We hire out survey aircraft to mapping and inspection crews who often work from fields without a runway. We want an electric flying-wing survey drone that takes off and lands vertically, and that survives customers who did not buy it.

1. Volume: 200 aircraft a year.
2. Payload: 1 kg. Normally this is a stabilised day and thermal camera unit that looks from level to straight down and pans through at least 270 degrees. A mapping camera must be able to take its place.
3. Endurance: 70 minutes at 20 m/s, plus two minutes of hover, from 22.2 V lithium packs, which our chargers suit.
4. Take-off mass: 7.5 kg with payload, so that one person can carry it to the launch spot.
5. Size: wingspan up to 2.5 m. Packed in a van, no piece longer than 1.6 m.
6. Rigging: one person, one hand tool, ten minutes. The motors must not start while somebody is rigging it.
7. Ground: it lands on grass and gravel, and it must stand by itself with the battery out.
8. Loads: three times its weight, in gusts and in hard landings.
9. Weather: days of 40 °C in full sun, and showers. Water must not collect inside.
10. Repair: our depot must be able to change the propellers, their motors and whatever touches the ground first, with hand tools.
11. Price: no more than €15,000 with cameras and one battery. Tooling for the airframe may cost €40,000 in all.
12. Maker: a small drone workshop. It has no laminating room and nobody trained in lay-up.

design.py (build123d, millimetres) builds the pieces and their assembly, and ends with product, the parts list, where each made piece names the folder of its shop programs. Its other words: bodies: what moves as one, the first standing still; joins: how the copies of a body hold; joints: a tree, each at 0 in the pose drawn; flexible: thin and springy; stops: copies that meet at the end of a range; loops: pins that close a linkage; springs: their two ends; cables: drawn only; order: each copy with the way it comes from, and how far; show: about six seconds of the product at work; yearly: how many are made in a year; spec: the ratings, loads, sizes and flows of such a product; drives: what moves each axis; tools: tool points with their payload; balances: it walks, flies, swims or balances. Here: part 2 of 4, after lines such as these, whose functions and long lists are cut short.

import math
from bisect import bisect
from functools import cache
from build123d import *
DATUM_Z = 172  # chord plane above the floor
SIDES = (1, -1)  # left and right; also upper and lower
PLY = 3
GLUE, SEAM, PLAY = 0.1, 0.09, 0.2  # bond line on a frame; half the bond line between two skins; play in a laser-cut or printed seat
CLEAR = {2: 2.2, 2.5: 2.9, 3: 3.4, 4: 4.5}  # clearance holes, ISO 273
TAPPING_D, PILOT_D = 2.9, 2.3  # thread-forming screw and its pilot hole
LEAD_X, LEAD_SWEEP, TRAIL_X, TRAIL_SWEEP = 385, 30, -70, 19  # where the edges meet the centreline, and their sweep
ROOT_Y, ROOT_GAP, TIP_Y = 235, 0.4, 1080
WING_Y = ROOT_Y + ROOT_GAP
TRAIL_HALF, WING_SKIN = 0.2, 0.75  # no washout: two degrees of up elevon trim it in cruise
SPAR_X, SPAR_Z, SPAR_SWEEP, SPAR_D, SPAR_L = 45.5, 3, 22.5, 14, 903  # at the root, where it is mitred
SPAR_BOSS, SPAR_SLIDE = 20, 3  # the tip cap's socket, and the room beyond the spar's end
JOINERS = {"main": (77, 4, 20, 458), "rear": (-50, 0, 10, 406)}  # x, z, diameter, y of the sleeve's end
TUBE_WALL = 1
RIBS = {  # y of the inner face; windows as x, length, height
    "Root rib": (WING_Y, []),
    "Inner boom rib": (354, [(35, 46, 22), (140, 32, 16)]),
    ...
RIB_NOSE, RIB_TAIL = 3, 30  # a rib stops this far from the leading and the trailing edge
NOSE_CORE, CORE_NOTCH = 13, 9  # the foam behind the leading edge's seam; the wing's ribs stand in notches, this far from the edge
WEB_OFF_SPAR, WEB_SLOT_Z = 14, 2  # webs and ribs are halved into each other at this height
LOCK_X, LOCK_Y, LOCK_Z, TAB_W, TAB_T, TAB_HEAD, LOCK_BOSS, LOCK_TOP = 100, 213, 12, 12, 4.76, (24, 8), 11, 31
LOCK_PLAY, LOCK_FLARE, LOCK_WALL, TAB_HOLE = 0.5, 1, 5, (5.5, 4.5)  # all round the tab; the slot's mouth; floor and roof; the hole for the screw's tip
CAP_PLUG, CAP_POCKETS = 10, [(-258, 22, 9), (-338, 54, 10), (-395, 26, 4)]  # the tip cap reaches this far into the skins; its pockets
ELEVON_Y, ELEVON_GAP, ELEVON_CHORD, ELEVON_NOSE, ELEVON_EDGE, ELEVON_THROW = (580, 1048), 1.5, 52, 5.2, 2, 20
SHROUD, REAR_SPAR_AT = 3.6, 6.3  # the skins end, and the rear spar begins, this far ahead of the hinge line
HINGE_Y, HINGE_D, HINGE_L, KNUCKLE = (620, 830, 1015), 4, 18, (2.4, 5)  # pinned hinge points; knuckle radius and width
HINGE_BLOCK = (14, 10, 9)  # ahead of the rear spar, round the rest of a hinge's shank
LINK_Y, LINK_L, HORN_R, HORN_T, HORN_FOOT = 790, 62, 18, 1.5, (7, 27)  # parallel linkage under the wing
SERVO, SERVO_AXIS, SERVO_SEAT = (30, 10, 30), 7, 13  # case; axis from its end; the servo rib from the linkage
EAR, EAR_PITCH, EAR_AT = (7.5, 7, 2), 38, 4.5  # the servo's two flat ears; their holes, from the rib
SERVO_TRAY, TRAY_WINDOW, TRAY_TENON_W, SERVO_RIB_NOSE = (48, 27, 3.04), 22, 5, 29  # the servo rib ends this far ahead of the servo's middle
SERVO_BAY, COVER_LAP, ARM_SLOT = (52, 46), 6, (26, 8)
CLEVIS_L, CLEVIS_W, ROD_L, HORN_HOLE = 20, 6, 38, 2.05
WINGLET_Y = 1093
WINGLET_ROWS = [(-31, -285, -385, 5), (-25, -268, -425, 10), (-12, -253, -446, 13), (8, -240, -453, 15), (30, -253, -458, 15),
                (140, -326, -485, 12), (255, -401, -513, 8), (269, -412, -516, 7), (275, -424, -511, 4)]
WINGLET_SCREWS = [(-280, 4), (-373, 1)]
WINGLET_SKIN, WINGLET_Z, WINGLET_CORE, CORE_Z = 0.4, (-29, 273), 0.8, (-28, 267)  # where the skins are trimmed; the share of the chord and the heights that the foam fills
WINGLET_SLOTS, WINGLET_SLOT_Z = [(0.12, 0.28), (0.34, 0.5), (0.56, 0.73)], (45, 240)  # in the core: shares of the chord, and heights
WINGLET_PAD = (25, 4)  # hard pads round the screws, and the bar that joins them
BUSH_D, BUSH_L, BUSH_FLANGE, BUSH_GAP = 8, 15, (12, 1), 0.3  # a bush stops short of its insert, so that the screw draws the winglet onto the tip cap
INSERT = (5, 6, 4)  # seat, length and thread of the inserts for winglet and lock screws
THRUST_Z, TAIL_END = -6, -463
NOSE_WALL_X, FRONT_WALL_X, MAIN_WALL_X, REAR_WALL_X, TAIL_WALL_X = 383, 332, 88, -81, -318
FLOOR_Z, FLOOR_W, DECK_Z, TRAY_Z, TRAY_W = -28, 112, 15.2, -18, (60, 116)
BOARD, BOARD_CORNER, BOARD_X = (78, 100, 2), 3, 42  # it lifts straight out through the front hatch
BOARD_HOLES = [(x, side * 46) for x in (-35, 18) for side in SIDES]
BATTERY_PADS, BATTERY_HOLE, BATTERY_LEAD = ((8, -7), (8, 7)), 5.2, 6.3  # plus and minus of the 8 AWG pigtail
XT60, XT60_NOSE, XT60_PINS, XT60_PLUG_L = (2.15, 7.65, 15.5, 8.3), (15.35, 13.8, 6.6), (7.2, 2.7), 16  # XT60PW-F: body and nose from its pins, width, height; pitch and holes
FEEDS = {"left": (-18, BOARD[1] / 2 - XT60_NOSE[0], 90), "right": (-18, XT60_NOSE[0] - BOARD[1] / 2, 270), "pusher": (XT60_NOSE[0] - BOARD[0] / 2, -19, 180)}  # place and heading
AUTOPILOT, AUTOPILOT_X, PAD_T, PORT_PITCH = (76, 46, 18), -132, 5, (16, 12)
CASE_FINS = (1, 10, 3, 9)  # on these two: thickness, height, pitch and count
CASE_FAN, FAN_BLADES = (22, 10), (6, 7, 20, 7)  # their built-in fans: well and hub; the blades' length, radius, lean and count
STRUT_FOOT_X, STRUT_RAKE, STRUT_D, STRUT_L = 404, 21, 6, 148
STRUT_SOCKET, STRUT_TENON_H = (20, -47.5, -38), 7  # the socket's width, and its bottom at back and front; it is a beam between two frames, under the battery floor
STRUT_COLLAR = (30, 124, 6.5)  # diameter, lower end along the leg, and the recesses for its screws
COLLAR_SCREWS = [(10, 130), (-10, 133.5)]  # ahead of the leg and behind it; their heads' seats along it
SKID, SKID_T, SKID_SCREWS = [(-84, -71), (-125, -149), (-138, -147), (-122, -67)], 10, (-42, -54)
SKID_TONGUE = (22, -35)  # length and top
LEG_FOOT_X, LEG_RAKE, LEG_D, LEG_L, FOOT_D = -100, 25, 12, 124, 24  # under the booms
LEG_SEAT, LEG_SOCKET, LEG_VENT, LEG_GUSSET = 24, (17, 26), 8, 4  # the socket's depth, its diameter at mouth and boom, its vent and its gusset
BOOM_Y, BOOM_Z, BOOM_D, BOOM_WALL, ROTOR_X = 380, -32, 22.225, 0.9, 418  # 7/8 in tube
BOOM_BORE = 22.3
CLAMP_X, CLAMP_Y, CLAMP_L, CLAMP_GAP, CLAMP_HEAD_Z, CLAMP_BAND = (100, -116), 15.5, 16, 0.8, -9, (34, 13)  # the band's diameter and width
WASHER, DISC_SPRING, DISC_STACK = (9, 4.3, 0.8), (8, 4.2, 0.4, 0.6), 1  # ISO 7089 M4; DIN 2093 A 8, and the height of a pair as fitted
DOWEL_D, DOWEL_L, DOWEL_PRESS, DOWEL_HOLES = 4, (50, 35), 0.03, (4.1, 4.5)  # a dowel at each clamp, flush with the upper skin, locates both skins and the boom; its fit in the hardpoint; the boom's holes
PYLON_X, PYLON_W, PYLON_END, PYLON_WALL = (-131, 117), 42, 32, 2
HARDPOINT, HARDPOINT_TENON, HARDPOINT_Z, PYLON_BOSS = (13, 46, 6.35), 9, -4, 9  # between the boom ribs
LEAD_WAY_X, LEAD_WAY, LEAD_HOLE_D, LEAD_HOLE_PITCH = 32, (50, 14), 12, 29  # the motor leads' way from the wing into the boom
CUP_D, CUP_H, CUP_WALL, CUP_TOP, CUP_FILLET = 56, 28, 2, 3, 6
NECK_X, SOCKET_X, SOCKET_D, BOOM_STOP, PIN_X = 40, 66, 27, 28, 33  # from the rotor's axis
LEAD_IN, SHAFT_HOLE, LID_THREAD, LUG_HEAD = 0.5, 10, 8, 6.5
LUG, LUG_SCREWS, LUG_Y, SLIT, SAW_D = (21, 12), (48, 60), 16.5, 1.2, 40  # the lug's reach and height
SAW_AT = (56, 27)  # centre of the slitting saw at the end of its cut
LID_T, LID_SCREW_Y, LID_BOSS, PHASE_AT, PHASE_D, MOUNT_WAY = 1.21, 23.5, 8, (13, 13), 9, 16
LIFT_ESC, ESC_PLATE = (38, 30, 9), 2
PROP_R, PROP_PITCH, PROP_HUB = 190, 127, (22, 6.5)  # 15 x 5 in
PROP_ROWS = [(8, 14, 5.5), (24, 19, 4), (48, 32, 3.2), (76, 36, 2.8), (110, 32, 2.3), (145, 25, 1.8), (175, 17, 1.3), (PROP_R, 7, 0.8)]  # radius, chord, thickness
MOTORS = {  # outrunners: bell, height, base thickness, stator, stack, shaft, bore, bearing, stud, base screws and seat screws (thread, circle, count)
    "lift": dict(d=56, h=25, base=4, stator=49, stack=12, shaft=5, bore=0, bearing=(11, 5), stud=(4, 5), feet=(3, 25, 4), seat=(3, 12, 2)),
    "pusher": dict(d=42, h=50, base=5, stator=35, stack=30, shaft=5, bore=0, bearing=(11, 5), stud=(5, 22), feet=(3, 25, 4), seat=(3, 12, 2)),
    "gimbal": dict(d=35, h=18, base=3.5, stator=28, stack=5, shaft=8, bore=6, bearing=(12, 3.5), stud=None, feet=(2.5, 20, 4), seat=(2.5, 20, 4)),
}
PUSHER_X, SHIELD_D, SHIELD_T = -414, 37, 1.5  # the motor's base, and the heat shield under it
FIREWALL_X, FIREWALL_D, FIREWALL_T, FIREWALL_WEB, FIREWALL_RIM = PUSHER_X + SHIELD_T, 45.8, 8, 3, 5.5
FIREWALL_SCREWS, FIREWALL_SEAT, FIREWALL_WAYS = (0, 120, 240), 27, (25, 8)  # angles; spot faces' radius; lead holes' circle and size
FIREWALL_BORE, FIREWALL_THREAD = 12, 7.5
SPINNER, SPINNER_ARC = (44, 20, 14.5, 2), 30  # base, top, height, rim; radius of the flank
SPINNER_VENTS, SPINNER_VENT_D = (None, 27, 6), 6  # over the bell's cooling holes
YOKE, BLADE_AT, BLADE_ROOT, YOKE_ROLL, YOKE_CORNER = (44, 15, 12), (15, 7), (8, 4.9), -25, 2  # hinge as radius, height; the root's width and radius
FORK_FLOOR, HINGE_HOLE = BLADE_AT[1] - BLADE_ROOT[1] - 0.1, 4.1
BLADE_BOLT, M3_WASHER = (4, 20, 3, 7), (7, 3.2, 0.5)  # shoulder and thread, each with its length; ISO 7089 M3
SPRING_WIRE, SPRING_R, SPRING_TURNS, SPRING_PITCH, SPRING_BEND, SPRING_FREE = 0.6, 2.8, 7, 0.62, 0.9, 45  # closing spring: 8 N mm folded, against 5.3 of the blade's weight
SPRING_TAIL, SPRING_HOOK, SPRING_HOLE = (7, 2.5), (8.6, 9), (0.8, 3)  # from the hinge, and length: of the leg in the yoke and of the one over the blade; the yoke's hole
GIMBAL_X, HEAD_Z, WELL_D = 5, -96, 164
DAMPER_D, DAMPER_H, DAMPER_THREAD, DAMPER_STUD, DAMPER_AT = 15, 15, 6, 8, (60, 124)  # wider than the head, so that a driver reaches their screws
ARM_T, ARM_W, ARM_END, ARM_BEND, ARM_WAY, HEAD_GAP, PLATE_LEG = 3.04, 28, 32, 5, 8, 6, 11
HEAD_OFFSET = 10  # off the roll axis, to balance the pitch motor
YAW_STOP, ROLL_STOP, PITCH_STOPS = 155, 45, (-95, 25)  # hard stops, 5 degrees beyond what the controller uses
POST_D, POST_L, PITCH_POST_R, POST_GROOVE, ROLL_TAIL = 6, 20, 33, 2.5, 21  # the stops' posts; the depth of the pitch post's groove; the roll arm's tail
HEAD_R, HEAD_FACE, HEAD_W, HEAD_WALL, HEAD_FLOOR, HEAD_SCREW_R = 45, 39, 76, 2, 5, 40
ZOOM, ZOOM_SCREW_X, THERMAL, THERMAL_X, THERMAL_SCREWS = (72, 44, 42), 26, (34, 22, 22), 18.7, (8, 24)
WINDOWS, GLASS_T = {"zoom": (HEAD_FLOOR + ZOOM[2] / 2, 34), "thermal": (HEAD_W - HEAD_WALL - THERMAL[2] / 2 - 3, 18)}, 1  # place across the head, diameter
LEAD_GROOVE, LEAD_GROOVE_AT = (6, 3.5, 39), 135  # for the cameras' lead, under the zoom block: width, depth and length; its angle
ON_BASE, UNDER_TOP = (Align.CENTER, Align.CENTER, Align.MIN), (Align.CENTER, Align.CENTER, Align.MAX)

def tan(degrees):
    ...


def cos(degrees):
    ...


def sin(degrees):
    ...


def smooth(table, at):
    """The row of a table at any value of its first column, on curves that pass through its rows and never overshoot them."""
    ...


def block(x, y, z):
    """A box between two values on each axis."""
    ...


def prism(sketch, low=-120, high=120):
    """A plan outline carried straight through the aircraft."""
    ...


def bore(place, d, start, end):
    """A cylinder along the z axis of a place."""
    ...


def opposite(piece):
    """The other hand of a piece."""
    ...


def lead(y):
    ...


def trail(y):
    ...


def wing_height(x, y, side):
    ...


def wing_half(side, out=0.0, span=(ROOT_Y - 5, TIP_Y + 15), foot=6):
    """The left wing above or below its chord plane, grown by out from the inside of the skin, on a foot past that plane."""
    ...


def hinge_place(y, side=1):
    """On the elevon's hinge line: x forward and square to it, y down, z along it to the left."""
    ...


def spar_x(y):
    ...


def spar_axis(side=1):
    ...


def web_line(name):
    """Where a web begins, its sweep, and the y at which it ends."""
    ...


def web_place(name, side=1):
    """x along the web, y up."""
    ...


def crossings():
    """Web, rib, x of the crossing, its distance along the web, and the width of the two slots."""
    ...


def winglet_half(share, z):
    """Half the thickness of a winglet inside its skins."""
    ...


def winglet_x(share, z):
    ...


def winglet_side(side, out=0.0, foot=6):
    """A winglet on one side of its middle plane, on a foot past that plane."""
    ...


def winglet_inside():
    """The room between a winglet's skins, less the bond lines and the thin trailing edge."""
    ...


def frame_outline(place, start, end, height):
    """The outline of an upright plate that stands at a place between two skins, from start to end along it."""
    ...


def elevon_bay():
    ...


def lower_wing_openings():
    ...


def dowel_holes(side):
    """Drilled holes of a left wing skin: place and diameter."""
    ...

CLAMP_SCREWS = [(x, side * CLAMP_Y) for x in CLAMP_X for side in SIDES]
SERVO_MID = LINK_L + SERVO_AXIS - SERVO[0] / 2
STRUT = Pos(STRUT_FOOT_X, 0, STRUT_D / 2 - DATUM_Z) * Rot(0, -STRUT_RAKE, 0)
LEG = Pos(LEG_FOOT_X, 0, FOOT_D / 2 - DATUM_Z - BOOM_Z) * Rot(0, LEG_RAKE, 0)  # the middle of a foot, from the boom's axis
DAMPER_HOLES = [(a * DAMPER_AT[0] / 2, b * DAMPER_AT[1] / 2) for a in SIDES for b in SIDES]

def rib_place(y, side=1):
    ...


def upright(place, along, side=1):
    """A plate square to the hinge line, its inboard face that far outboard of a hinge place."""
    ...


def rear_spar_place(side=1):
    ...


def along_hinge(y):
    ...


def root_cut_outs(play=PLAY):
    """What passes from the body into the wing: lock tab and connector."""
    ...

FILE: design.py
def make_strut_collar():
    """Bonded to the nose leg, and screwed through the belly to the underside of the socket. Its screws lie along the leg, so that a key reaches them."""
    back, front, (wide, heel, toe), (d, low, recess) = FRONT_WALL_X + PLY, NOSE_WALL_X, STRUT_SOCKET, STRUT_COLLAR
    with BuildPart() as collar:
        add(bore(STRUT, d, low, STRUT_L))
        with BuildSketch(Plane.XZ):
            Polygon((back, heel), (front, toe), (front, 0), (back, 0), align=None)
        extrude(amount=wide, both=True, mode=Mode.SUBTRACT)
        add([bore(STRUT, STRUT_D + PLAY, 0, STRUT_L), *(bore(STRUT * Pos(x, 0), hole, 0, end) for x, z in COLLAR_SCREWS for hole, end in ((CLEAR[3], STRUT_L), (recess, z)))], mode=Mode.SUBTRACT)
    return collar.part


def make_tail_skid():
    long, top = SKID_TONGUE
    with BuildPart() as skid:
        with BuildSketch(Plane.XZ) as blade:
            Polygon(*SKID[::-1], align=None)
            fillet(blade.vertices().sort_by(Axis.Y)[:2], 4)
        extrude(amount=SKID_T / 2, both=True)
        chamfer([e for face in skid.faces().filter_by(Plane.XZ) for e in face.edges() if e.center().Z < SKID[0][1]], 2.5)
        with BuildSketch(Plane.XZ):
            Polygon((REAR_WALL_X, top), (REAR_WALL_X - long, top), (REAR_WALL_X - long, -80), (REAR_WALL_X - 12, -80), (REAR_WALL_X, SKID[0][1]), align=None)
        extrude(amount=SKID_T / 2, both=True)
        add([bore(Pos(REAR_WALL_X, 0, z) * Rot(0, -90, 0), PILOT_D, 0, 12) for z in SKID_SCREWS], mode=Mode.SUBTRACT)
    return skid.part


def make_power_board():
    with BuildPart() as board:
        with BuildSketch():
            RectangleRounded(*BOARD[:2], BOARD_CORNER)
            with Locations(*BOARD_HOLES):
                Circle(1.6, mode=Mode.SUBTRACT)
            with Locations(*BATTERY_PADS):
                Circle(BATTERY_HOLE / 2, mode=Mode.SUBTRACT)
            with Locations(*[Pos(x, y) * Rot(0, 0, heading) for x, y, heading in FEEDS.values()]), GridLocations(0, XT60_PINS[0], 1, 2):
                Circle(XT60_PINS[1] / 2, mode=Mode.SUBTRACT)
        extrude(amount=BOARD[2])
    return board.part


# ---------------------------------------------------------------- wing

def wing_skin(side):
    with BuildPart() as skin:
        add(wing_half(side, WING_SKIN))
        add(block((-500, 300), (WING_Y, TIP_Y), (side * SEAM, side * 50)), mode=Mode.INTERSECT)
        add(wing_half(side), mode=Mode.SUBTRACT)
        add([prism(outline) for outline in [elevon_bay(), *(lower_wing_openings().values() if side < 0 else [])]], mode=Mode.SUBTRACT)
        add([bore(place, d, -5, 5) for place, d in dowel_holes(side)], mode=Mode.SUBTRACT)
    return skin.part


def make_left_upper_skin():
    return wing_skin(1)


def make_left_lower_skin():
    return wing_skin(-1)


def make_right_upper_skin():
    return opposite(wing_skin(1))


def make_right_lower_skin():
    return opposite(wing_skin(-1))


def make_left_nose_core():
    """Both skins lap onto it at the leading edge, and its notches space the ribs."""
    near, far = WING_Y, TIP_Y - CAP_PLUG - 0.5
    with BuildPart() as core:
        with BuildSketch(Plane.XY.offset(-20)):
            Polygon((lead(near) - NOSE_CORE, near), (lead(near) + 1, near), (lead(far) + 1, far), (lead(far) - NOSE_CORE, far), align=None)
            with Locations(*[(lead(y + PLY) - CORE_NOTCH + GLUE, y + PLY / 2) for y, _ in RIBS.values()]):
                Rectangle(NOSE_CORE, PLY + PLAY, align=(Align.MAX, Align.CENTER), mode=Mode.SUBTRACT)
        extrude(amount=40)
        for side in SIDES:
            add(wing_half(side, -GLUE, foot=30), mode=Mode.INTERSECT)
    return core.part


def make_right_nose_core():
    return opposite(make_left_nose_core())


def wing_web(name):
    (_, near), sweep, far = web_line(name)
    end = PLY / 2 * tan(sweep) + GLUE
    with BuildPart() as web:
        with BuildSketch():
            add(frame_outline(web_place(name), end, (far - near) / cos(sweep) - end, wing_height))
            for _, _, _, along, wide in (crossing for crossing in crossings() if crossing[0] == name):
                with Locations((along, WEB_SLOT_Z)):
                    Rectangle(wide, 30, align=(Align.CENTER, Align.MAX), mode=Mode.SUBTRACT)
        extrude(amount=PLY)
    return web.part


def make_front_web():
    return wing_web("Front web")


def make_middle_web():
    return wing_web("Middle web")


def make_rear_web():
    return wing_web("Rear web")


def wing_rib(name):
    y, windows = RIBS[name]
    in_bay = ELEVON_Y[0] < y < ELEVON_Y[1]
    tail = trail(y) + (ELEVON_CHORD + (REAR_SPAR_AT + PLY) / cos(TRAIL_SWEEP) + 0.05 if in_bay else RIB_TAIL)
    with BuildPart() as rib:
        with BuildSketch():
            add(frame_outline(rib_place(y), tail, lead(y + PLY) - CORE_NOTCH, wing_height))
            with Locations((spar_x(y + PLY / 2), SPAR_Z)):
                SlotOverall(SPAR_D / cos(SPAR_SWEEP) + PLY * tan(SPAR_SWEEP) + 2 * PLAY, SPAR_D + PLAY, mode=Mode.SUBTRACT)
            for x, z, d, end in JOINERS.values():
                if y < end:
                    with Locations((x, z)):
                        Circle(d / 2 + TUBE_WALL + PLAY / 2, mode=Mode.SUBTRACT)
            for x, long, high in windows:
                with Locations((x, (wing_height(x, y, 1) - wing_height(x, y, -1)) / 2)):
                    SlotOverall(long, high, mode=Mode.SUBTRACT)
            if "boom" in name:
                with Locations(*[(x, HARDPOINT_Z + HARDPOINT[2] / 2) for x in CLAMP_X]):
                    Rectangle(HARDPOINT_TENON + PLAY, HARDPOINT[2] + PLAY, mode=Mode.SUBTRACT)
            for _, _, x, _, wide in (crossing for crossing in crossings() if crossing[1] == name):
                with Locations((x, WEB_SLOT_Z)):
                    Rectangle(wide, 30, align=(Align.CENTER, Align.MIN), mode=Mode.SUBTRACT)
            if name == "Root rib":
                add(root_cut_outs(), mode=Mode.SUBTRACT)
        extrude(amount=PLY)
    return rib.part


def make_root_rib():
    return wing_rib("Root rib")


def make_inner_boom_rib():
    return wing_rib("Inner boom rib")


def make_outer_boom_rib():
    return wing_rib("Outer boom rib")


def make_joiner_rib():
    return wing_rib("Joiner rib")


def make_elevon_rib():
    return wing_rib("Elevon rib")


def make_mid_rib():
    return wing_rib("Mid rib")


def make_outer_rib():
    return wing_rib("Outer rib")


def make_tip_rib():
    return wing_rib("Tip rib")


def make_rear_spar():
    start, end = (along_hinge(y) - (REAR_SPAR_AT + front) * tan(TRAIL_SWEEP) for y, front in zip(ELEVON_Y, (0, PLY)))
    with BuildPart() as spar:
        with BuildSketch():
            add(frame_outline(rear_spar_place(), start + 0.1, end - 0.1, wing_height))
            with Locations(*[(along_hinge(y), 0) for y in HINGE_Y]):
                Circle(HINGE_D / 2 + PLAY / 2, mode=Mode.SUBTRACT)
        extrude(amount=PLY)
    return spar.part


def make_servo_rib():
    """Its pocket is open below, so that the servo drops out through the bay."""
    with BuildPart() as rib:
        with BuildSketch():
            add(frame_outline(upright(hinge_place(LINK_Y), -SERVO_SEAT - PLY), REAR_SPAR_AT + PLY, SERVO_MID + SERVO_RIB_NOSE, wing_height))
            with Locations((SERVO_MID, SERVO[1] / 2 + PLAY)):
                Rectangle(SERVO[0] + 2 * PLAY, 3 * SERVO[1], align=(Align.CENTER, Align.MAX), mode=Mode.SUBTRACT)
            with Locations((SERVO_MID, (EAR[2] + SERVO_TRAY[2]) / 2)), GridLocations(SERVO_TRAY[0] - TRAY_TENON_W, 0, 2, 1):
                Rectangle(TRAY_TENON_W + PLAY, SERVO_TRAY[2] + PLAY, mode=Mode.SUBTRACT)
        extrude(amount=PLY)
    return rib.part


def make_hinge_block():
    with BuildPart() as seat:
        Box(*HINGE_BLOCK, align=ON_BASE)
        Hole(HINGE_D / 2 + PLAY / 2)
        chamfer(seat.edges().filter_by(GeomType.CIRCLE).sort_by(Axis.Z)[0], LEAD_IN)
    return seat.part


def make_servo_tray():
    """Tenoned into the servo rib, along y = 0. The servo hangs under it, so that both screws are driven from below."""
    with BuildPart() as tray:
        with BuildSketch() as plan:
            Rectangle(*SERVO_TRAY[:2], align=(Align.CENTER, Align.MIN))
            fillet(plan.vertices().group_by(Axis.Y)[-1], 6)
            with GridLocations(SERVO_TRAY[0] - TRAY_TENON_W, 0, 2, 1):
                Rectangle(TRAY_TENON_W, 2 * PLY)
            RectangleRounded(SERVO[0] + 2 * PLAY, 2 * TRAY_WINDOW, 1, mode=Mode.SUBTRACT)
        extrude(amount=SERVO_TRAY[2])
        with Locations((0, EAR_AT)), GridLocations(EAR_PITCH, 0, 2, 1):
            Hole(1)  # M2
    return tray.part


def make_servo_cover():
    with BuildPart() as cover:
        with BuildSketch():
            RectangleRounded(SERVO_BAY[0] + 2 * COVER_LAP, SERVO_BAY[1] + 2 * COVER_LAP, 8)
            with Locations((LINK_L - SERVO_MID, SERVO[2] / 2)):
                SlotOverall(*ARM_SLOT, mode=Mode.SUBTRACT)
        extrude(amount=WING_SKIN)
    return cover.part


def make_lock_tab():
    """The origin is the hole for the lock screw; the head bears behind the wing's root rib."""
    behind = WING_Y + PLY - LOCK_Y
    with BuildPart() as tab:
        with BuildSketch() as plan:
            with Locations((0, behind)):
                Rectangle(TAB_W, behind + 8, align=(Align.CENTER, Align.MAX))
                Rectangle(*TAB_HEAD, align=(Align.CENTER, Align.MIN))
            chamfer(plan.vertices().group_by(Axis.Y)[0], 2)
            SlotOverall(*TAB_HOLE, mode=Mode.SUBTRACT)
        extrude(amount=TAB_T)
    return tab.part


def hardpoint_plan():
    with BuildSketch() as plan:
        Rectangle(*HARDPOINT[:2])
        Rectangle(HARDPOINT_TENON, HARDPOINT[1] + 2 * PLY)
    return plan.sketch


def make_hardpoint():
    """Its shoulders space the two boom ribs."""
    with BuildPart() as bar:
        extrude(hardpoint_plan(), HARDPOINT[2])
        Hole((DOWEL_D - DOWEL_PRESS) / 2)
        with GridLocations(0, 2 * CLAMP_Y, 1, 2):
            Hole(2)  # M4
    return bar.part


def bush_seat(x, z):
    """A spot face of the winglet's pad, from the middle plane."""
    front, back, _ = smooth(WINGLET_ROWS, z)
    return round(winglet_half((front - x) / (front - back), z) - 0.7, 1)


def bush_place(x, z, side=1):
    """Under the flange of a winglet bush, z outboard."""
    return Pos(x, side * (WINGLET_Y + bush_seat(x, z)), z) * Rot(-90 * side, 0, 0)


def winglet_place(side=1):
    return Pos(0, side * WINGLET_Y) * Rot(90, 0, 0)


def make_left_tip_cap():
    """Bonded into the skins and to the tip rib; its socket hands the winglet's load to the spar."""
    with BuildPart() as cap:
        for side in SIDES:
            add(wing_half(side, WING_SKIN, (TIP_Y + SEAM, WINGLET_Y - 2), 3) & block((-500, 0), (TIP_Y, WINGLET_Y), (0, side * 50)))
        add(Solid.extrude(frame_outline(rib_place(TIP_Y - PLY), trail(TIP_Y) + RIB_TAIL, lead(TIP_Y) - RIB_NOSE, wing_height).faces()[0].moved(Plane.XZ.offset(-TIP_Y - SEAM).location), (0, -CAP_PLUG, 0)) & wing_half(1, -GLUE, foot=30) & wing_half(-1, -GLUE, foot=30))
        with BuildSketch(Plane.XZ.offset(-TIP_Y - 2)):
            for x, long, high in CAP_POCKETS:
                with Locations((x, (wing_height(x, TIP_Y, 1) - wing_height(x, TIP_Y, -1)) / 2)):
                    SlotOverall(long, high)
        extrude(amount=2 * CAP_PLUG, mode=Mode.SUBTRACT)
        add(bore(spar_axis(), SPAR_BOSS, SPAR_L - 40, SPAR_L + 10) & block((-500, 0), (RIBS["Tip rib"][0] + PLY + GLUE, TIP_Y - CAP_PLUG + 1), (-20, 20)))
        add(bore(spar_axis(), SPAR_D + 2 * PLAY, SPAR_L - 40, SPAR_L + SPAR_SLIDE), mode=Mode.SUBTRACT)
        add(winglet_side(1, WINGLET_SKIN).moved(Pos(0, -0.05) * winglet_place()), mode=Mode.SUBTRACT)
        for at in WINGLET_SCREWS:
            add([bore(bush_place(*at), BUSH_D + PLAY, -BUSH_L, 0), bore(bush_place(*at), INSERT[0], -BUSH_L - INSERT[1] - 3, 0)], mode=Mode.SUBTRACT)
    return cap.part


def make_right_tip_cap():
    return opposite(make_left_tip_cap())


def pad_outline(grow=0.0):
    (front, high), (back, low) = WINGLET_SCREWS
    with BuildSketch() as outline:
        with Locations(*WINGLET_SCREWS):
            Circle(WINGLET_PAD[0] / 2 + grow)
        with Locations(((front + back) / 2, (high + low) / 2)):
            Rectangle(front - back, WINGLET_PAD[1] + 2 * grow, rotation=math.degrees(math.atan2(high - low, front - back)))
    return outline.sketch


def make_winglet():
    """The slotted foam core, lying flat."""
    low, high = WINGLET_SLOT_Z
    with BuildPart() as winglet:
        add(winglet_inside())
        add(block((-600, 0), CORE_Z, (-20, 20)), mode=Mode.INTERSECT)
        with BuildSketch() as cuts:
            for front, back in WINGLET_SLOTS:
                Polygon(*[(winglet_x(share, z), z) for share, z in ((back, low), (front, low), (front, high), (back, high))], align=None)
            fillet(cuts.vertices(), 3)
            add(pad_outline(GLUE))
        extrude(amount=20, both=True, mode=Mode.SUBTRACT)
    return winglet.part


def make_winglet_pad():
    """Fills the winglet from skin to skin under the bushes' flanges and the tip cap's edge."""
    with BuildPart() as pad:
        extrude(pad_outline(), 20, both=True)
        add(winglet_inside(), mode=Mode.INTERSECT)
        for at in WINGLET_SCREWS:
            add([bore(Pos(at), BUSH_D + PLAY, -20, 20), *(bore(Pos(at) * Rot(turn, 0, 0), BUSH_FLANGE[0] + 2 * PLAY, bush_seat(*at), 20) for turn in (0, 180))], mode=Mode.SUBTRACT)
    return pad.part


def winglet_holes(side):
    """Drilled holes of a winglet's skin: place and diameter."""
    return [(Pos(x, z, side * bush_seat(x, z)) * Rot(90 - 90 * side, 0, 0), BUSH_FLANGE[0] + 2 * PLAY) for x, z in WINGLET_SCREWS]


def winglet_skin(side):
    with BuildPart() as skin:
        add(winglet_side(side, WINGLET_SKIN))
        add(block((-600, 0), WINGLET_Z, (side * SEAM, side * 20)), mode=Mode.INTERSECT)
        add(winglet_side(side), mode=Mode.SUBTRACT)
        add([bore(place, d, -5, 5) for place, d in winglet_holes(side)], mode=Mode.SUBTRACT)
    return skin.part


def make_winglet_left_skin():
    return winglet_skin(-1)


def make_winglet_right_skin():
    return winglet_skin(1)


def make_winglet_bush():
    with BuildPart() as bush:
        Cylinder(BUSH_FLANGE[0] / 2, BUSH_FLANGE[1], align=ON_BASE)
        Cylinder(BUSH_D / 2, BUSH_L - BUSH_GAP, align=UNDER_TOP)
        chamfer(bush.edges().group_by(Axis.Z)[0], LEAD_IN)
        Hole(CLEAR[4] / 2)
    return bush.part


def elevon_blank():
    """As moulded, before its hinge holes are drilled."""
    chord, middle = ELEVON_CHORD * cos(TRAIL_SWEEP), hinge_place(sum(ELEVON_Y) / 2)
    with BuildPart() as elevon:
        with BuildSketch(Plane(middle)):
            with BuildLine():
                ThreePointArc((0, -ELEVON_NOSE), (ELEVON_NOSE, 0), (0, ELEVON_NOSE))
                Polyline((0, ELEVON_NOSE), (-chord, ELEVON_EDGE / 2), (-chord, -ELEVON_EDGE / 2), (0, -ELEVON_NOSE))
            make_face()
        extrude(amount=300, both=True)
        add(block((-500, 0), (ELEVON_Y[0] + ELEVON_GAP, ELEVON_Y[1] - ELEVON_GAP), (-10, 10)), mode=Mode.INTERSECT)
        with Locations(*[hinge_place(y) * Pos(2, 0, 0) for y in HINGE_Y]):
            Box(10, 20, KNUCKLE[1] + 1.5, mode=Mode.SUBTRACT)
        with Locations(hinge_place(LINK_Y) * Pos(-sum(HORN_FOOT) / 2, 0, 0)):
            Box(HORN_FOOT[1] - HORN_FOOT[0] + PLAY, 20, HORN_T + PLAY, mode=Mode.SUBTRACT)
    return elevon.part


def make_left_elevon():
    with BuildPart() as elevon:
        add(elevon_blank())
        add([bore(hinge_place(y) * Rot(0, -90, 0), HINGE_D + 0.1, 0, HINGE_L + 1) for y in HINGE_Y], mode=Mode.SUBTRACT)
    return elevon.part


def make_right_elevon():
    return opposite(make_left_elevon())

def make_horn():
    """The origin lies on the hinge line, y down."""
    near, far = HORN_FOOT
    with BuildPart() as horn:
        with BuildSketch():
            Polygon((-near, -3), (-near, 7), (2.5, HORN_R - 2.5), (-1.5, HORN_R + 3.2), (-far, 5), (-far, -2), align=None)
            with Locations((0, HORN_R)):
                Circle(3.6)
                Circle(HORN_HOLE / 2, mode=Mode.SUBTRACT)
        extrude(amount=HORN_T)
    return horn.part


# ---------------------------------------------------------------- booms

def make_boom():
    with BuildPart() as boom:
        with BuildSketch(Plane.YZ):
            Circle(BOOM_D / 2)
            Circle(BOOM_D / 2 - BOOM_WALL, mode=Mode.SUBTRACT)
        extrude(amount=ROTOR_X - BOOM_STOP, both=True)
        add([bore(Pos(x, 0, 0), d, 0, BOOM_D) for x, d in BOOM_HOLES], mode=Mode.SUBTRACT)
    return boom.part


def pylon_plan():
    side = [(PYLON_X[0], PYLON_END / 2), (CLAMP_X[1] - CLAMP_L / 2, PYLON_W / 2), (CLAMP_X[0] + CLAMP_L / 2, PYLON_W / 2), (PYLON_X[1], PYLON_END / 2)]
    with BuildSketch() as plan:
        Polygon(*[(x, -y) for x, y in side], *side[::-1], align=None)
        fillet([v for v in plan.vertices() if abs(v.Y) > PYLON_END / 2 + 1], 10)
    return plan.sketch


def make_left_pylon():
    """The fairing between wing and boom, with a saddle at each end. The origin lies on the boom's axis."""
    with BuildPart() as pylon:
        add(prism(pylon_plan(), CLAMP_GAP / 2, 26))
        add(wing_half(-1, WING_SKIN + 0.4, foot=20).moved(Pos(0, -BOOM_Y, -BOOM_Z)), mode=Mode.SUBTRACT)
        add([bore(Pos(x, y), PYLON_BOSS, 12, HARDPOINT_Z - BOOM_Z) for x, y in CLAMP_SCREWS])
        add(bore(Rot(0, 90, 0), BOOM_D, -200, 200), mode=Mode.SUBTRACT)
        add([bore(Pos(at), CLEAR[4], 0, 40) for at in (*CLAMP_SCREWS, *((x, 0) for x in CLAMP_X))], mode=Mode.SUBTRACT)
        with BuildSketch():
            with Locations((sum(CLAMP_X) / 2, 0)):
                RectangleRounded(CLAMP_X[0] - CLAMP_X[1] - CLAMP_L, PYLON_W - 2 * PYLON_WALL, 5)
        extrude(amount=40, mode=Mode.SUBTRACT)
    return pylon.part


def make_right_pylon():
    return opposite(make_left_pylon())


def make_boom_cap():
    """The lower half of the boom's two clamps, with the socket of the main leg and a gusset from it to the rear clamp."""
    along, top, mouth = Rot(0, 90, 0), -CLAMP_GAP / 2, LEG_L - LEG_SEAT
    axis = (DATUM_Z + BOOM_Z - FOOT_D / 2) / cos(LEG_RAKE)  # along the leg to the boom's
    heel, root = ((LEG * Pos(-LEG_SOCKET[0] / 2 + 1, 0, z)).position for z in (mouth, axis))
    with BuildPart() as cap:
        add([bore(along, BOOM_D + 2 * PYLON_WALL, *PYLON_X), *(bore(Pos(x, 0) * along, CLAMP_BAND[0], -CLAMP_BAND[1] / 2, CLAMP_BAND[1] / 2) for x in CLAMP_X)])
        with Locations(LEG * Pos(0, 0, mouth)):
            Cone(LEG_SOCKET[0] / 2, LEG_SOCKET[1] / 2, axis - mouth, align=ON_BASE)
        with BuildSketch(Plane.XZ):
            Polygon((heel.X, heel.Z), (root.X, 0), (CLAMP_X[1], 0), (CLAMP_X[1], 1 - CLAMP_BAND[0] / 2), align=None)
        extrude(amount=LEG_GUSSET / 2, both=True)
        add(block((-200, 200), (-30, 30), (top, 30)), mode=Mode.SUBTRACT)
        add(prism(pylon_plan(), top - PYLON_WALL, top))
        add([block((x - CLAMP_BAND[1] / 2, x + CLAMP_BAND[1] / 2), (-PYLON_W / 2 + 0.2, PYLON_W / 2 - 0.2), (CLAMP_HEAD_Z, top)) for x in CLAMP_X])
        add([bore(LEG, LEG_D + PLAY, 0, LEG_L), bore(LEG, LEG_VENT, 0, axis)], mode=Mode.SUBTRACT)
        add(bore(along, BOOM_D, -200, 200), mode=Mode.SUBTRACT)
        for x, y in CLAMP_SCREWS:
            add([bore(Pos(x, y), CLEAR[4], -20, 0), bore(Pos(x, y), WASHER[0] + 0.6, -20, CLAMP_HEAD_Z)], mode=Mode.SUBTRACT)
    return cap.part


def mount_plan():
    with BuildSketch() as plan:
        Circle(CUP_D / 2)
        Rectangle(NECK_X, CUP_H, align=(Align.MAX, Align.CENTER))
        with Locations((-NECK_X, 0)):
            Rectangle(CUP_WALL, LUG[0], align=(Align.MIN, Align.MIN))  # the root of the clamp lug
        fillet([v for v in plan.vertices() if 1 - NECK_X < v.X < -1 and abs(v.Y) < LUG[0] - 1], CUP_FILLET)
    return plan.sketch


def mount_pocket():
    with BuildSketch() as pocket:
        Circle(CUP_D / 2 - CUP_WALL)
        with GridLocations(0, 2 * LID_SCREW_Y, 1, 2):
            Circle(LID_BOSS / 2, mode=Mode.SUBTRACT)
        fillet([v for v in pocket.vertices() if abs(v.Y) > LID_SCREW_Y + 0.5], CUP_FILLET)
    return pocket.sketch


def socket_section():
    """Across the boom: a collar with its clamp lug."""
    with BuildSketch() as section:
        Circle(SOCKET_D / 2)
        Rectangle(*LUG, align=(Align.MIN, Align.CENTER))
        fillet(section.vertices().filter_by_position(Axis.X, 1, SOCKET_D / 2 - 0.1), CUP_FILLET)
    return section.sketch


def screw_circle(screws, turn=0):
    _, circle, count = screws
    return [(circle / 2 * cos(a), circle / 2 * sin(a)) for a in range(turn, turn + 360, 360 // count)]


def make_motor_mount():
    """The origin is where the rotor's axis crosses the boom's; the socket points to -x."""
    along = Rot(0, -90, 0)
    with BuildPart() as mount:
        extrude(mount_plan(), CUP_H / 2, both=True)
        add(Solid.extrude(socket_section().faces()[0].moved(Plane.YZ.offset(-NECK_X).location), (NECK_X - SOCKET_X, 0, 0)))
        add(prism(mount_pocket(), -CUP_H / 2, CUP_H / 2 - CUP_TOP), mode=Mode.SUBTRACT)
        add([bore(along, BOOM_BORE, BOOM_STOP, SOCKET_X), bore(along, MOUNT_WAY, 20, SOCKET_X)], mode=Mode.SUBTRACT)
        with Locations(along * Pos(0, 0, SOCKET_X)):
            Cone(BOOM_BORE / 2 - 1, BOOM_BORE / 2 + LEAD_IN, 1 + LEAD_IN, align=UNDER_TOP, mode=Mode.SUBTRACT)
        with BuildSketch():
            with Locations((-SAW_AT[0] - 15, SAW_AT[1])):
                SlotCenterToCenter(30, SAW_D)
        extrude(amount=SLIT / 2, both=True, mode=Mode.SUBTRACT)
        top = [(Pos(), SHAFT_HOLE), (Pos(PHASE_AT), PHASE_D), (Pos(-PIN_X, 0), 3), *[(Pos(at), CLEAR[3]) for at in screw_circle(MOTORS["lift"]["feet"])]]
        add([bore(place, d, 0, CUP_H) for place, d in top], mode=Mode.SUBTRACT)
        for x in LUG_SCREWS:
            add([bore(Pos(-x, LUG_Y), CLEAR[3], 0, CUP_H), bore(Pos(-x, LUG_Y), 3, -CUP_H, 0), bore(Pos(-x, LUG_Y), LUG_HEAD, LUG[1] / 2, CUP_H)], mode=Mode.SUBTRACT)
        add([bore(Pos(0, side * LID_SCREW_Y, -CUP_H / 2), 3, 0, LID_THREAD) for side in SIDES], mode=Mode.SUBTRACT)
    return mount.part


def make_mount_lid():
    """Closes the cup from below. The speed controller's base plate is bonded to it, so that lid and cup are its heat sink, in the rotor's wash."""
    with BuildPart() as lid:
        with BuildSketch():
            Circle(CUP_D / 2)
            with GridLocations(0, 2 * LID_SCREW_Y, 1, 2):
                Circle(CLEAR[3] / 2, mode=Mode.SUBTRACT)
            with GridLocations(45, 0, 2, 1):
                SlotOverall(14, 3, rotation=90, mode=Mode.SUBTRACT)  # vents
        extrude(amount=LID_T)
    return lid.part


# ---------------------------------------------------------------- pusher

def make_firewall():
    """The heat shield lies on z = 0; the rim points forward, to -z."""
    with BuildPart() as wall:
        Cylinder(FIREWALL_D / 2, FIREWALL_T, align=UNDER_TOP)
        chamfer(wall.edges().group_by(Axis.Z)[0], LEAD_IN)
        add(bore(Pos(), FIREWALL_D - 2 * FIREWALL_RIM, -FIREWALL_T, -FIREWALL_WEB), mode=Mode.SUBTRACT)
        Hole(FIREWALL_BORE / 2)
        with Locations(*screw_circle(MOTORS["pusher"]["feet"])):
            Hole(CLEAR[3] / 2)
        with PolarLocations(FIREWALL_WAYS[0] / 2, 4, 45):
            Hole(FIREWALL_WAYS[1] / 2)  # phase leads and cooling air
        add([bore(Rot(0, 0, a) * Pos(0, 0, -FIREWALL_T / 2) * Rot(0, 90, 0), 3, FIREWALL_D / 2 - FIREWALL_THREAD, FIREWALL_D) for a in FIREWALL_SCREWS], mode=Mode.SUBTRACT)
    return wall.part


def make_heat_shield():
    """Between the motor and the firewall, which sits in plastic."""
    with BuildPart() as shield:
        with BuildSketch():
            Circle(SHIELD_D / 2)
            Circle(FIREWALL_BORE / 2, mode=Mode.SUBTRACT)
            with Locations(*screw_circle(MOTORS["pusher"]["feet"])):
                Circle(CLEAR[3] / 2, mode=Mode.SUBTRACT)
            with PolarLocations((FIREWALL_WAYS[0] + SHIELD_D) / 4, 4, 45):
                SlotCenterToCenter((SHIELD_D - FIREWALL_WAYS[0]) / 2, FIREWALL_WAYS[1], mode=Mode.SUBTRACT)
        extrude(amount=SHIELD_T)
    return shield.part


def make_spinner():
    base, top, high, rim = SPINNER
    with BuildPart() as spinner:
        with BuildSketch(Plane.XZ):
            with BuildLine():
                Polyline((top / 2, high), (0, high), (0, 0), (base / 2, 0), (base / 2, rim))
                RadiusArc((base / 2, rim), (top / 2, high), SPINNER_ARC)
            make_face()
        revolve(axis=Axis.Z)
        Hole(MOTORS["pusher"]["stud"][0] / 2 + 0.1)
        with Locations(*screw_circle(MOTORS["pusher"]["seat"])):
            Hole(CLEAR[3] / 2)
        with Locations(*screw_circle(SPINNER_VENTS, 30)):
            Hole(SPINNER_VENT_D / 2)
    return spinner.part


def yoke_plan():
    with BuildSketch() as plan:
        RectangleRounded(*YOKE[:2], 2)
    return plan.sketch


def yoke_forks():
    with BuildSketch() as forks:
        with GridLocations(2 * (BLADE_AT[0] - BLADE_ROOT[1] - 0.1) + 20, 0, 2, 1):
            RectangleRounded(20, BLADE_ROOT[0] + PLAY, YOKE_CORNER)
    return forks.sketch


def make_yoke():
    """A blade folds against the back of its fork and opens onto its floor."""
    with BuildPart() as yoke:
        extrude(yoke_plan(), YOKE[2])
        add([prism(fork, FORK_FLOOR, YOKE[2]) for fork in yoke_forks().faces()], mode=Mode.SUBTRACT)
        Hole(MOTORS["pusher"]["stud"][0] / 2 + 0.05)
        with Locations(*screw_circle(MOTORS["pusher"]["seat"])):
            Hole(CLEAR[3] / 2)
        add([bore(Pos(side * BLADE_AT[0], 0, BLADE_AT[1]) * Rot(90, 0, 0), HINGE_HOLE, -YOKE[1], YOKE[1]) for side in SIDES], mode=Mode.SUBTRACT)
        add([bore(place, SPRING_HOLE[0], -SPRING_HOLE[1], 0) for place in SPRING_SEATS], mode=Mode.SUBTRACT)
    return yoke.part


def spring_legs():
    """From the blade's hinge: the corners of the leg in the yoke, those of the leg over the blade, and the angle through which the coil is wound."""
    hook = Vector(BLADE_ROOT[1] + SPRING_WIRE / 2, 0, SPRING_HOOK[0])
    leaves = math.degrees(math.atan2(hook.X, hook.Z) - math.acos(SPRING_R / hook.length))
    wound, near = 360 * SPRING_TURNS + leaves, YOKE[1] / 2 + SPRING_WIRE / 2 + 0.05
    far = near + SPRING_PITCH * wound / 360
    return ([Vector(-SPRING_TAIL[0], YOKE[1] / 2 - SPRING_TAIL[1], SPRING_R), Vector(-SPRING_TAIL[0], far, SPRING_R), Vector(0, far, SPRING_R)],
            [Vector(SPRING_R * sin(leaves), near, SPRING_R * cos(leaves)), hook + Vector(0, near, 0), hook + Vector(0, near - SPRING_HOOK[1], 0)], wound)


def make_blade_spring():
    """Folds a blade as soon as the motor stops, and winds up as it opens. The coil is drawn as a ring."""
    fixed, moving, _ = spring_legs()
    with BuildPart() as spring:
        with BuildSketch(Plane.XY), Locations((SPRING_R, (fixed[-1].Y + moving[0].Y) / 2)):
            Rectangle(SPRING_WIRE + 0.04, fixed[-1].Y - moving[0].Y + SPRING_WIRE + 0.04)
        revolve(axis=Axis.Y)
        for corners in (fixed, moving):
            with BuildLine() as leg:
                FilletPolyline(*corners, radius=SPRING_BEND)
            with BuildSketch(Plane(corners[0], z_dir=corners[1] - corners[0])):
                Circle(SPRING_WIRE / 2)
            sweep(path=leg.line)
    return spring.part


# ---------------------------------------------------------------- gimbal

def motor_holes():
    with BuildSketch() as holes:
        Circle(ARM_WAY / 2)
        with Locations(*screw_circle(MOTORS["gimbal"]["feet"])):
            Circle(CLEAR[2.5] / 2)
    return holes.sketch


def make_gimbal_plate():
    with BuildPart() as plate:
        with BuildSketch() as plan:
            Circle(22)
            for side in SIDES:
                SlotCenterToCenter(math.hypot(*DAMPER_AT), PLATE_LEG, rotation=side * math.degrees(math.atan2(DAMPER_AT[1], DAMPER_AT[0])))
            with Locations(*DAMPER_HOLES):
                Circle(DAMPER_D / 2 + 0.5)
            with Locations((YAW_POST_R / 2, 0)):
                SlotCenterToCenter(YAW_POST_R, POST_D + 4)
            add(motor_holes(), mode=Mode.SUBTRACT)
            with Locations(*DAMPER_HOLES):
                Circle(CLEAR[4] / 2, mode=Mode.SUBTRACT)
            with Locations((YAW_POST_R, 0)):
                Circle(CLEAR[3] / 2, mode=Mode.SUBTRACT)
        extrude(amount=ARM_T)
    return plate.part


def gimbal_arm(reach, drop, post, tail):
    """A bent strip from one motor's rotor, at the origin, to the next motor's base, whose face lies at x = reach and whose axis at z = drop.
    It carries the next axis's stop post; its own post meets its edges, or those of its tail."""
    with BuildPart() as arm:
        with BuildSketch(Plane.XZ) as side:
            Polygon((-tail, 0), (reach + ARM_T, 0), (reach + ARM_T, drop), (reach, drop), (reach, ARM_T), (-tail, ARM_T), align=None)
            fillet(side.vertices().sort_by_distance((reach + ARM_T, 0))[0], ARM_BEND + ARM_T)
            fillet(side.vertices().sort_by_distance((reach, ARM_T))[0], ARM_BEND)
        extrude(amount=ARM_W / 2, both=True)
        for end in (Pos(), Pos(reach, 0, drop) * Rot(0, 90, 0)):
            add(bore(end, ARM_END, 0, ARM_T))
            add([prism(hole, 0, ARM_T).moved(end) for hole in motor_holes().faces()], mode=Mode.SUBTRACT)
        add(bore(Pos(reach, 0, drop - post) * Rot(0, 90, 0), CLEAR[3], 0, ARM_T), mode=Mode.SUBTRACT)
    return arm.part


def make_yaw_arm():
    return gimbal_arm(*YAW_ARM)


def make_roll_arm():
    return gimbal_arm(*ROLL_ARM)


def head_outline(less=0.0):
    with BuildSketch() as outline:
        Circle(HEAD_R - less)
        split(bisect_by=Plane.YZ.offset(HEAD_FACE - less), keep=Keep.BOTTOM)
    return outline.sketch


def make_camera_shell():
    """The pitch motor's rotor bears on z = 0; the lenses look along +x."""
    deep, (wide, sunk, long) = HEAD_W - HEAD_WALL, LEAD_GROOVE
    play = math.degrees(0.3 / PITCH_POST_R)
    with BuildPart() as shell:
        extrude(head_outline(), deep)
        chamfer(shell.edges().group_by(Axis.Z)[0], 2)
        add(prism(head_outline(HEAD_WALL), HEAD_FLOOR, deep), mode=Mode.SUBTRACT)
        add([bore(Pos(at), 7, HEAD_FLOOR, deep) for at in HEAD_SCREWS])
        add([bore(Pos(at), PILOT_D, deep - 10, deep) for at in HEAD_SCREWS], mode=Mode.SUBTRACT)
        add([prism(hole, 0, HEAD_FLOOR) for hole in motor_holes().faces()], mode=Mode.SUBTRACT)
        add([bore(Pos(at), 5.5, ARM_T, HEAD_FLOOR) for at in screw_circle(MOTORS["gimbal"]["seat"])], mode=Mode.SUBTRACT)
        add([bore(Pos(side * ZOOM_SCREW_X, 0), CLEAR[2.5], 0, HEAD_FLOOR) for side in SIDES], mode=Mode.SUBTRACT)
        for reach, floor in ((long, HEAD_FLOOR - sunk), (ARM_WAY, 0)):  # the way of the cameras' lead
            with BuildSketch(Plane.XY.offset(floor)), Locations(Rot(0, 0, LEAD_GROOVE_AT) * Pos(reach / 2, 0)):
                SlotCenterToCenter(reach, wide)
            extrude(amount=HEAD_FLOOR - floor, mode=Mode.SUBTRACT)
        with BuildSketch():  # the ends of this groove are the pitch stops
            SlotArc(Edge.make_circle(PITCH_POST_R, start_angle=180 - PITCH_STOPS[1] + play, end_angle=180 - PITCH_STOPS[0] - play), POST_D + 0.6)
        extrude(amount=POST_GROOVE, mode=Mode.SUBTRACT)
        for across, d in WINDOWS.values():
            place = Pos(HEAD_FACE, 0, across) * Rot(0, 90, 0)
            add([bore(place, d - 3, -HEAD_WALL - 1, 0), bore(place, d + PLAY, -GLASS_T, 1)], mode=Mode.SUBTRACT)
    return shell.part


def make_camera_lid():
    """Its inner face lies on z = 0; a pad carries the infrared core, and a rim enters the shell."""
    with BuildPart() as lid:
        extrude(head_outline(), HEAD_WALL)
        chamfer(lid.edges().group_by(Axis.Z)[-1], 1)
        add(prism(head_outline(HEAD_WALL + PLAY), -3, 0))
        add(prism(head_outline(2 * HEAD_WALL), -3, 0), mode=Mode.SUBTRACT)
        add([bore(Pos(at), 8, -3, 0) for at in HEAD_SCREWS], mode=Mode.SUBTRACT)
        add(block((3, HEAD_FACE - 2 * HEAD_WALL + 1), (-8, 8), (-3, 0)))
        with Locations(*HEAD_SCREWS):
            Hole(CLEAR[3] / 2)
        with Locations(*[(x, 0) for x in THERMAL_SCREWS]):
            Hole(CLEAR[2.5] / 2)
    return lid.part


LEAD_HOLES_X = [LEAD_WAY_X + end * LEAD_HOLE_PITCH / 2 for end in SIDES]
BOOM_HOLES = [*[(end * (ROTOR_X - PIN_X), 3.2) for end in SIDES], *[(x, LEAD_HOLE_D) for x in LEAD_HOLES_X], *zip(CLAMP_X, DOWEL_HOLES)]
PUSHER = Pos(PUSHER_X, 0, THRUST_Z) * Rot(0, -90, 0)
FIREWALL = PUSHER * Pos(0, 0, -SHIELD_T)
FIREWALL_BOLTS = [FIREWALL * Rot(0, 0, a) * Pos(FIREWALL_SEAT, 0, -FIREWALL_T / 2) * Rot(0, 90, 0) for a in FIREWALL_SCREWS]
SPRING_SEATS = [Rot(0, 0, a) * Pos(BLADE_AT[0] - SPRING_TAIL[0], YOKE[1] / 2, BLADE_AT[1] + SPRING_R) * Rot(-90, 0, 0) for a in (0, 180)]  # on the yoke's flanks
PLATE_Z = DECK_Z - DAMPER_H - ARM_T
GIMBAL_H = MOTORS["gimbal"]["h"]
YAW_POST_R, ROLL_POST_R = ((ARM_W + POST_D) / 2 / sin(angle) for angle in (180 - YAW_STOP, 90 - ROLL_STOP))
YAW_ARM = (HEAD_R + HEAD_GAP + ARM_T + GIMBAL_H, PLATE_Z - GIMBAL_H - HEAD_Z, ROLL_POST_R, 0)
ROLL_ARM = (HEAD_W / 2 + GIMBAL_H - HEAD_OFFSET, HEAD_R + HEAD_GAP + ARM_T, PITCH_POST_R, ROLL_TAIL)
HEAD_SCREWS = [(HEAD_SCREW_R * cos(a), HEAD_SCREW_R * sin(a)) for a in (75, 180, 285)]


# ---------------------------------------------------------------- bought parts

HEADS = {  # diameter, height, key
    ("ISO4762", 2): (3.8, 2, 1.5), ("ISO4762", 3): (5.5, 3, 2.5), ("ISO4762", 4): (7, 4, 3), ("ISO7380", 2.5): (4.7, 1.4, 1.5), ("ISO7380", 3): (5.7, 1.65, 2), ("ISO7380", 4): (7.6, 2.2, 2.5),
    ("TAPPING", 2.9): (5.5, 2.4, 2), ("SHOULDER", 4): (7, 3, 2),
}


@cache
def make_screw(standard, d, length):
    wide, high, key = HEADS[standard, d]
    point = 0.8 * d if standard == "TAPPING" else 0.12 * d
    rim = {"ISO4762": 0.9, "ISO7380": 0.15, "TAPPING": 0.55}[standard] * high
    crown = {"ISO4762": 0.91, "ISO7380": 0.5, "TAPPING": 0.65}[standard] * wide
    with BuildPart() as screw:
        with BuildSketch(Plane.XZ):
            with BuildLine():
                Polyline((crown / 2, high), (0, high), (0, -length), (0.1 * d if standard == "TAPPING" else d / 2 - point, -length), (d / 2, point - length), (d / 2, 0), (wide / 2, 0), (wide / 2, rim))
                RadiusArc((wide / 2, rim), (crown / 2, high), -0.6 * wide)
            make_face()
        revolve(axis=Axis.Z)
        with BuildSketch(Plane.XY.offset(high)):
            RegularPolygon(key / 2, 6, major_radius=False)
        extrude(amount=-0.55 * high, mode=Mode.SUBTRACT)
    return screw.part


def make_nut(d, flats, high, collar=0.0):
    """A hexagon nut; with a collar, a nylon-insert nut."""
    with BuildPart() as nut:
        with BuildSketch():
            RegularPolygon(flats / 2, 6, major_radius=False)
        extrude(amount=high)
        if collar:
            Cylinder(0.47 * flats, high + collar, align=ON_BASE)
        Hole(d / 2)
    return nut.part


def make_blade_bolt():
    """A shoulder screw: the shoulder's end is z = 0, and the thread points to -z."""
    shoulder, long, d, thread = BLADE_BOLT
    wide, high, key = HEADS["SHOULDER", shoulder]
    with BuildPart() as bolt:
        with Locations((0, 0, long)):
            Cylinder(wide / 2, high, align=ON_BASE)
        chamfer(bolt.edges().group_by(Axis.Z)[-1], 0.3)
        Cylinder(shoulder / 2, long, align=ON_BASE)
        Cylinder(d / 2, thread, align=UNDER_TOP)
        chamfer(bolt.edges().group_by(Axis.Z)[0], 0.3)
        with BuildSketch(Plane.XY.offset(long + high)):
            RegularPolygon(key / 2, 6, major_radius=False)
        extrude(amount=-high / 2, mode=Mode.SUBTRACT)
    return bolt.part


def make_disc_spring():
    """Unloaded; its outer edge stands on z = 0."""
    outer, inner, thick, high = DISC_SPRING
    with BuildPart() as disc:
        with BuildSketch(Plane.XZ):
            Polygon((outer / 2, 0), (outer / 2, thick), (inner / 2, high), (inner / 2, high - thick), align=None)
        revolve(axis=Axis.Z)
    return disc.part


def make_dowel(length):
    with BuildPart() as dowel:
        Cylinder(DOWEL_D / 2, length, align=ON_BASE)
        chamfer(dowel.edges().filter_by(GeomType.CIRCLE), 0.1 * DOWEL_D)
    return dowel.part


HEXAGON_STANDOFF_M = 3  # thread, major diameter
HEXAGON_STANDOFF_L = 8  # length
HEXAGON_STANDOFF_AF = 5.5  # width across flats
HEXAGON_STANDOFF_DEPTH = 4.0  # thread depth from each end; half of L where it runs right through


def make_hexagon_standoff_standoff():
    up = (Align.CENTER, Align.CENTER, Align.MIN)
    with BuildPart() as standoff:
        Cylinder(0.59 * HEXAGON_STANDOFF_AF, HEXAGON_STANDOFF_L, align=up)
        chamfer(standoff.edges().filter_by(GeomType.CIRCLE), 0.08 * HEXAGON_STANDOFF_AF)  # turned ends, which cut the hexagon's corners
        with BuildSketch():
            RegularPolygon(HEXAGON_STANDOFF_AF / 2, 6, major_radius=False, rotation=30)
        extrude(amount=HEXAGON_STANDOFF_L, mode=Mode.INTERSECT)
        with Locations((0, 0, 0), (0, 0, HEXAGON_STANDOFF_L - HEXAGON_STANDOFF_DEPTH)):
            Cylinder(HEXAGON_STANDOFF_M / 2, HEXAGON_STANDOFF_DEPTH, align=up, mode=Mode.SUBTRACT)  # threads, at their major diameter
    return standoff.part


def make_spar():
    """Its root end is mitred to the root rib."""
    with BuildPart() as spar:
        add(make_tube(SPAR_D, SPAR_D - 2 * TUBE_WALL, SPAR_L + SPAR_D).moved(Pos(0, 0, -SPAR_D)))
        split(bisect_by=Plane.XY.rotated((0, SPAR_SWEEP, 0)))
    return spar.part


def make_tube(outer, inner, length, shut=0.0):
    """A tube, ring, washer or pin from z = 0 up; shut is a plug in its far end."""
    with BuildPart() as tube:
        Cylinder(outer / 2, length, align=ON_BASE)
        if inner:
            Cylinder(inner / 2, length - shut, align=ON_BASE, mode=Mode.SUBTRACT)
    return tube.part


def make_shank(d, length, thread=0):
    """A threaded rod or, with a thread through it, a heat-set insert, from z = 0 down."""
    with BuildPart() as shank:
        Cylinder(d / 2, length, align=UNDER_TOP)
        if thread:
            Hole(thread / 2)
    return shank.part


def make_case(size, corner=2, edge=0.8):
    """A cased module, pad or cell pack that stands on z = 0."""
    with BuildPart() as case:
        with BuildSketch():
            RectangleRounded(*size[:2], corner)
        extrude(amount=size[2])
        if edge:
            chamfer(case.edges().group_by(Axis.Z)[-1], edge)
    return case.part


def make_cooled_case(size):
    """A module in a finned aluminium case. Its fan blows outward along the fins."""
    (thick, high, pitch, fins), (well, hub), (long, radius, lean, blades) = CASE_FINS, CASE_FAN, FAN_BLADES
    with BuildPart() as module:
        add(make_case(size, edge=0))
        with BuildSketch(Plane.XY.offset(size[2])):
            with GridLocations(0, pitch, 1, fins):
                Rectangle(size[0], thick)
            Circle(well / 2, mode=Mode.SUBTRACT)
            Circle(hub / 2)  # the fan's wheel is drawn as one with the case
            with PolarLocations(radius, blades):
                Rectangle(long, thick, rotation=lean)
        extrude(amount=high)
    return module.part


def make_controller(size):
    """A speed controller: potted board under a finned plate."""
    with BuildPart() as controller:
        add(make_case(size, edge=0))
        with Locations((0, 0, size[2])), GridLocations(0, 4, 1, 6):
            Box(size[0] - 14, 2, 2.5, align=UNDER_TOP, mode=Mode.SUBTRACT)
    return controller.part


def make_lift_controller():
    """Its transistors lie on the aluminium base plate, whose flat face is z = 0; the board is potted above them."""
    with BuildPart() as controller:
        add([make_case((*LIFT_ESC[:2], ESC_PLATE), edge=0), make_case((LIFT_ESC[0] - 1, LIFT_ESC[1] - 1, LIFT_ESC[2]))])
    return controller.part


def make_autopilot():
    with BuildPart() as pilot:
        add(make_case(AUTOPILOT, 5, 1.5))
        with Locations((0, 0, AUTOPILOT[2])), GridLocations(*PORT_PITCH, 4, 3):
            Box(5, 9.5, 2, mode=Mode.SUBTRACT)  # JST GH sockets
    return pilot.part


def motor_levels(m):
    """Undersides of the seat boss and of the two bearings, and the middle of the stack."""
    boss = m["h"] - 4
    return boss, (1.3, boss - 0.5 - m["bearing"][1]), (m["base"] + boss) / 2 + 0.3


def coil_foot(kind):
    return motor_levels(MOTORS[kind])[2] - MOTORS[kind]["stack"] / 2 - 1.6


def make_motor_base(kind):
    m = MOTORS[kind]
    boss, bearings, _ = motor_levels(m)
    race, wide = m["bearing"]
    with BuildPart() as base:
        with BuildSketch():
            Circle(m["d"] / 2 - (0 if m["bore"] else 0.06 * m["d"]))
            if not m["bore"]:
                with PolarLocations(0.42 * m["d"], 4, 45):
                    Circle(0.19 * m["d"], mode=Mode.SUBTRACT)  # air and leads
        extrude(amount=m["base"])
        Cylinder(race / 2 + 1.5, boss - 0.5, align=ON_BASE)
        Hole(race / 2 - 0.8)
        add([bore(Pos(), race, 0, bearings[0] + wide), bore(Pos(), race, bearings[1], boss)], mode=Mode.SUBTRACT)
        with Locations(*screw_circle(m["feet"])):
            Hole(m["feet"][0] / 2)
    return base.part


def make_motor_stator(kind):
    """Twelve teeth, each with its coil."""
    m = MOTORS[kind]
    outer, inner, middle = m["stator"] / 2, m["bearing"][0] / 2 + 1.5, motor_levels(m)[2]
    root = max(inner + 1.2, 0.5 * outer)
    with BuildPart() as stator:
        with BuildSketch(Plane.XY.offset(middle)):
            Circle(outer)
            Circle(outer - 1, mode=Mode.SUBTRACT)
            with PolarLocations(outer, 12, 15):
                Rectangle(4, 0.08 * outer, mode=Mode.SUBTRACT)
            Circle(root)
            Circle(inner, mode=Mode.SUBTRACT)
        extrude(amount=m["stack"] / 2, both=True)
        with Locations((0, 0, middle)), PolarLocations((outer + root) / 2 - 0.5, 12):
            Box(outer - root - 0.2, 0.44 * root, m["stack"] + 3.2)
    return stator.part


def make_motor_bearing(kind):
    m = MOTORS[kind]
    race, wide = m["bearing"]
    with BuildPart() as bearing:
        add(make_tube(race, m["shaft"] + 0.04, wide))
        add([make_tube(race - 1.6, m["shaft"] + 1.6, 0.3).moved(Pos(0, 0, z)) for z in (0, wide - 0.3)], mode=Mode.SUBTRACT)  # shields
    return bearing.part


def make_motor_bell(kind):
    """The rotor: steel ring with fourteen magnets, end cap and shaft."""
    m = MOTORS[kind]
    boss, bearings, middle = motor_levels(m)
    outer, gap, top = m["d"] / 2, m["stator"] / 2 + 0.35, m["h"] - 1
    seat = m["seat"][1] / 2 + 3
    with BuildPart() as bell:
        add(bore(Pos(), m["d"], m["base"] + 0.6, top))
        chamfer(bell.edges().group_by(Axis.Z)[-1], 1)
        add(bore(Pos(), m["d"] - 2.6, 0, top - 2), mode=Mode.SUBTRACT)
        with Locations((0, 0, middle)), PolarLocations((gap + outer - 1.2) / 2, 14):
            Box(outer - 1.2 - gap, 0.33 * gap, m["stack"])
        if not m["bore"]:
            with Locations((0, 0, top)), PolarLocations((seat + gap) / 2, 6, 30):
                Cylinder(min((gap - seat) / 2 - 1, 0.2 * (seat + gap)), 5, mode=Mode.SUBTRACT)  # cooling
        add([bore(Pos(), 2 * seat, boss, m["h"]), bore(Pos(), m["shaft"] + 1.4, boss - 0.45, boss), bore(Pos(), m["shaft"], 0.3, boss), bore(Pos(), m["shaft"] + 1.4, 0.6, bearings[0] - 0.05)])
        if m["stud"]:
            add(bore(Pos(), m["stud"][0], m["h"], m["h"] + m["stud"][1]))
        else:
            Hole(m["bore"] / 2)
        add([bore(Pos(at), m["seat"][0], boss, m["h"]) for at in screw_circle(m["seat"])], mode=Mode.SUBTRACT)
    return bell.part


def blade_section(place, chord, thick, angle):
    return Wire([Edge.make_ellipse(chord / 2, thick / 2)]).moved(place * Rot(0, 0, angle))


def make_anticlockwise_propeller():
    d, high = PROP_HUB
    sections = [blade_section(Plane.YZ.offset(r).location * Pos(0, high / 2 + 0.04 * (r - PROP_ROWS[0][0])), chord, thick, min(math.degrees(math.atan(PROP_PITCH / (math.tau * r))), 0.7 * (r - PROP_ROWS[0][0])))
                for r, chord, thick in PROP_ROWS]
    with BuildPart() as propeller:
        Cylinder(d / 2, high, align=ON_BASE)
        with PolarLocations(0, 2):
            add(Solid.make_loft(sections))
        Hole(MOTORS["lift"]["stud"][0] / 2 + 0.03)
        with Locations(*screw_circle(MOTORS["lift"]["seat"])):
            Hole(1.6)
    return propeller.part


def make_clockwise_propeller():
    return opposite(make_anticlockwise_propeller())
